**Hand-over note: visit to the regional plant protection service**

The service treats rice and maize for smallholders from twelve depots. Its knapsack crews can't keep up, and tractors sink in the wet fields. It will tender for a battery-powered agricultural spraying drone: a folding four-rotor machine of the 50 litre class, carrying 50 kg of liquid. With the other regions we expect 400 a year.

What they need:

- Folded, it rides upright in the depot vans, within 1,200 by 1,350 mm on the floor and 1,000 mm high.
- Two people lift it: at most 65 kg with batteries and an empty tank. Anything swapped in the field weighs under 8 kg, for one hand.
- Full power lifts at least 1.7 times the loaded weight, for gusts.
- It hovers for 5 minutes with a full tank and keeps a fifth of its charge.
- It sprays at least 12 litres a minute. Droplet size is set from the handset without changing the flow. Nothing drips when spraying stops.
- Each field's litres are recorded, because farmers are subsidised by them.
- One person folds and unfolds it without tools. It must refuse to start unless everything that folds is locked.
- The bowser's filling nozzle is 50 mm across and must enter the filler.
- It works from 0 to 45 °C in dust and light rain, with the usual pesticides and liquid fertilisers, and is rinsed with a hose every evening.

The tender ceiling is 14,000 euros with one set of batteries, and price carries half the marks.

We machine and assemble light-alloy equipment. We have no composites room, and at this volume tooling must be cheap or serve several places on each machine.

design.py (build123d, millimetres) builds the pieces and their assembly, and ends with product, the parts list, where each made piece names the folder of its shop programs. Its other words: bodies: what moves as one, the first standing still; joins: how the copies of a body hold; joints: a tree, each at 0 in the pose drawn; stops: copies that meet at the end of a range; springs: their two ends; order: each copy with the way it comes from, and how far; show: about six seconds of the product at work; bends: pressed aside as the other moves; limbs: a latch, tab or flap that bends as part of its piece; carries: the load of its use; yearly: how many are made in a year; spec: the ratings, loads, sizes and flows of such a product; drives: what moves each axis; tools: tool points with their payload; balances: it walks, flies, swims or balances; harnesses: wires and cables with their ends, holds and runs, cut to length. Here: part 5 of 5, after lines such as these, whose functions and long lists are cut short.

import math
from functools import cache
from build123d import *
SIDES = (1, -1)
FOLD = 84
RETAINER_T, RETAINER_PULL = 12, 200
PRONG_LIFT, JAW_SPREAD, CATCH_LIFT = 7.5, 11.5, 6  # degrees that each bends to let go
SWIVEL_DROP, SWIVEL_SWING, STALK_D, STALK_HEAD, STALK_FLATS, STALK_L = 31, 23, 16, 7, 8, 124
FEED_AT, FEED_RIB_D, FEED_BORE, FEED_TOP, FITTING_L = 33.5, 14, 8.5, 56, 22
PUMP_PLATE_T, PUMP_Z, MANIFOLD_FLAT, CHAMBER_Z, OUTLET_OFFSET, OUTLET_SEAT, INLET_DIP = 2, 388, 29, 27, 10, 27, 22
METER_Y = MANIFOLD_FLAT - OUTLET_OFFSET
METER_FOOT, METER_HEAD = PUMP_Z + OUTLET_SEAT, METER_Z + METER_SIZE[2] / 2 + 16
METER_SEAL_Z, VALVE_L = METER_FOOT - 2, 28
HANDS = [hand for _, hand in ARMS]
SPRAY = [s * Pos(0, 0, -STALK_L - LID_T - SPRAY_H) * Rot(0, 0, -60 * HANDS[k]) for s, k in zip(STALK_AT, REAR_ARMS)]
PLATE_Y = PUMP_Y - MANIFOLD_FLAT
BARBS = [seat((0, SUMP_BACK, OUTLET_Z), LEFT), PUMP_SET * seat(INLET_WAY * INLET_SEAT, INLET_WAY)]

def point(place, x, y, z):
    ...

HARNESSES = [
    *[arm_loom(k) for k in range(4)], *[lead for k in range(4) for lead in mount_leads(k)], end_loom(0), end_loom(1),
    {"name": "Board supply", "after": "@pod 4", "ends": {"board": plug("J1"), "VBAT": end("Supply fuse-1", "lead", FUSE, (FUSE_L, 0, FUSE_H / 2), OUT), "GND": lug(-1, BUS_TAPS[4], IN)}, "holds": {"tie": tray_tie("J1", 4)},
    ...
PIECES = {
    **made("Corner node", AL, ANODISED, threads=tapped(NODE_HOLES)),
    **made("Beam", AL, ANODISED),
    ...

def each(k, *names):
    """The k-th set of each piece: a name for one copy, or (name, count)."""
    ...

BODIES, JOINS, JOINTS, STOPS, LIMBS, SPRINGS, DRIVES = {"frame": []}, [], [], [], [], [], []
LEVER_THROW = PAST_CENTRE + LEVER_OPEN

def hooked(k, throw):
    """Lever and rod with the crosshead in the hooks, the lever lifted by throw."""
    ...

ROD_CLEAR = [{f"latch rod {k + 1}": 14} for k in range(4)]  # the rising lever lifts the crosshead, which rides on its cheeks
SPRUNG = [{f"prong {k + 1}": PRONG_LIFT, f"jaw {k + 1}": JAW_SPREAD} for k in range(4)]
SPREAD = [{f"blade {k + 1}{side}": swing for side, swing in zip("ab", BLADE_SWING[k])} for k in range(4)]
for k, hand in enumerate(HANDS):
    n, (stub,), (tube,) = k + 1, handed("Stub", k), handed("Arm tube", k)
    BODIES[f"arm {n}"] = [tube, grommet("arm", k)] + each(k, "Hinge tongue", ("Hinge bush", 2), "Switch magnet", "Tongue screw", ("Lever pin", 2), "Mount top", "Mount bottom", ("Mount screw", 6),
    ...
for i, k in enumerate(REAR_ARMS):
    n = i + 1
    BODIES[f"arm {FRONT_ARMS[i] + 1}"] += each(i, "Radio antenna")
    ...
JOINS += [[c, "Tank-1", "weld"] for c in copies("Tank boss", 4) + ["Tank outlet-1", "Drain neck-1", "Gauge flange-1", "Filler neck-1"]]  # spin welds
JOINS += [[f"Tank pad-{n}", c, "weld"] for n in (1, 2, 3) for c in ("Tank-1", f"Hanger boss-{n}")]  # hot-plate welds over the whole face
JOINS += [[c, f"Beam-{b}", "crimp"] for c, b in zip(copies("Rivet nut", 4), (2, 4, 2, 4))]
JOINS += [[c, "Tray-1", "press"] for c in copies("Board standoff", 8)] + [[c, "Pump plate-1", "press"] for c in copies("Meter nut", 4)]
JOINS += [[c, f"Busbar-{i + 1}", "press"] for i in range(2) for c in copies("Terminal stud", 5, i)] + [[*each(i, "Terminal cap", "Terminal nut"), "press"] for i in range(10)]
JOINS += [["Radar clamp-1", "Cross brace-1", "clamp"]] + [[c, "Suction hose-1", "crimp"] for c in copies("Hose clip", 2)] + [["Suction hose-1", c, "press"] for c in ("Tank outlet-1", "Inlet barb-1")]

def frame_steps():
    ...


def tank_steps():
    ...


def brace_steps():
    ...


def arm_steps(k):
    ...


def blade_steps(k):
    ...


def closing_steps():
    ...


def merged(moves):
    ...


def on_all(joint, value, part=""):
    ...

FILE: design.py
product = {
    "name": "Folding four-rotor crop sprayer, 50 litres",
    "yearly": 400,
    "pieces": PIECES, "bodies": BODIES, "joins": JOINS, "joints": JOINTS, "stops": STOPS, "limbs": LIMBS, "springs": SPRINGS, "drives": DRIVES,
    "bends": [each(i, "Pack bumper", "Pack latch") for i in range(2)],
    "balances": True,
    "tools": [{"on": "Tank-1", "at": [0, 0, 500], "payload_kg": 50}],
    "carries": [{"on": ["Tank-1"], "newtons": 490}],
    "harnesses": HARNESSES,
    "order": [*frame_steps(), *tank_steps(), *brace_steps(), *[step for k in range(4) for step in arm_steps(k)], *[step for k in range(4) for step in blade_steps(k)], *closing_steps()],
    "show": [
        {"move": merged(ROD_CLEAR), "seconds": 0.2},
        {"move": on_all("fold", -FOLD), "seconds": 1.4},
        {"move": on_all("latch", LEVER_THROW) | on_all("latch rod", 34), "seconds": 0.3},
        *[{"move": merged(hooked(k, throw) for k in range(4)) | on_all("catch", lift), "seconds": 0.15} for throw, lift in ((LEVER_THROW, 0), (20, CATCH_LIFT), (0, CATCH_LIFT))],
        {"move": on_all("catch", 0) | merged(SPRUNG), "seconds": 0.15},
        *[{"move": on_all("retainer", to, part), "seconds": 0.3} for part, to in ((".slide", RETAINER_PULL), (".turn", 180), (".slide", 0))],
        {"move": merged(SPREAD) | on_all("prong", 0) | on_all("jaw", 0) | {"swivel 1": SWIVEL_SWING, "swivel 2": SWIVEL_SWING}, "seconds": 1},
        {"move": {f"rotor {k + 1}": 1080 * hand for k, hand in enumerate(HANDS)} | {f"{name} {i + 1}": 2160 * s for name in ("pump", "disc") for i, s in enumerate(SIDES)}, "seconds": 2.5, "steady": True}],
    "spec": {
        "grams": 51400,
        "volts": 67, "size": [1058, 1208, 886],
        "loads": [{"in": "Tank-1", "bar": 0.06}, {"in": "Pump manifold-1", "bar": 1}],  # the vented tank bears its own head at 2 g; a 40 mm impeller at 7000 rpm gives 1 bar
        "flows": [*[{"of": "water", "bar": 0.06, "in": point(BARBS[0], 0, 0, 0), "out": [s * CHAMBER_Z, PLATE_Y + METER_Y, METER_HEAD + VALVE_L - 2], "bore": 6} for s in SIDES],
                  *[{"of": "water", "bar": 0.06, "in": point(s, FEED_AT, 0, FEED_TOP + FITTING_L - 2), "out": point(s, 8, 0, -9), "bore": 4} for s in SPRAY]]},
}
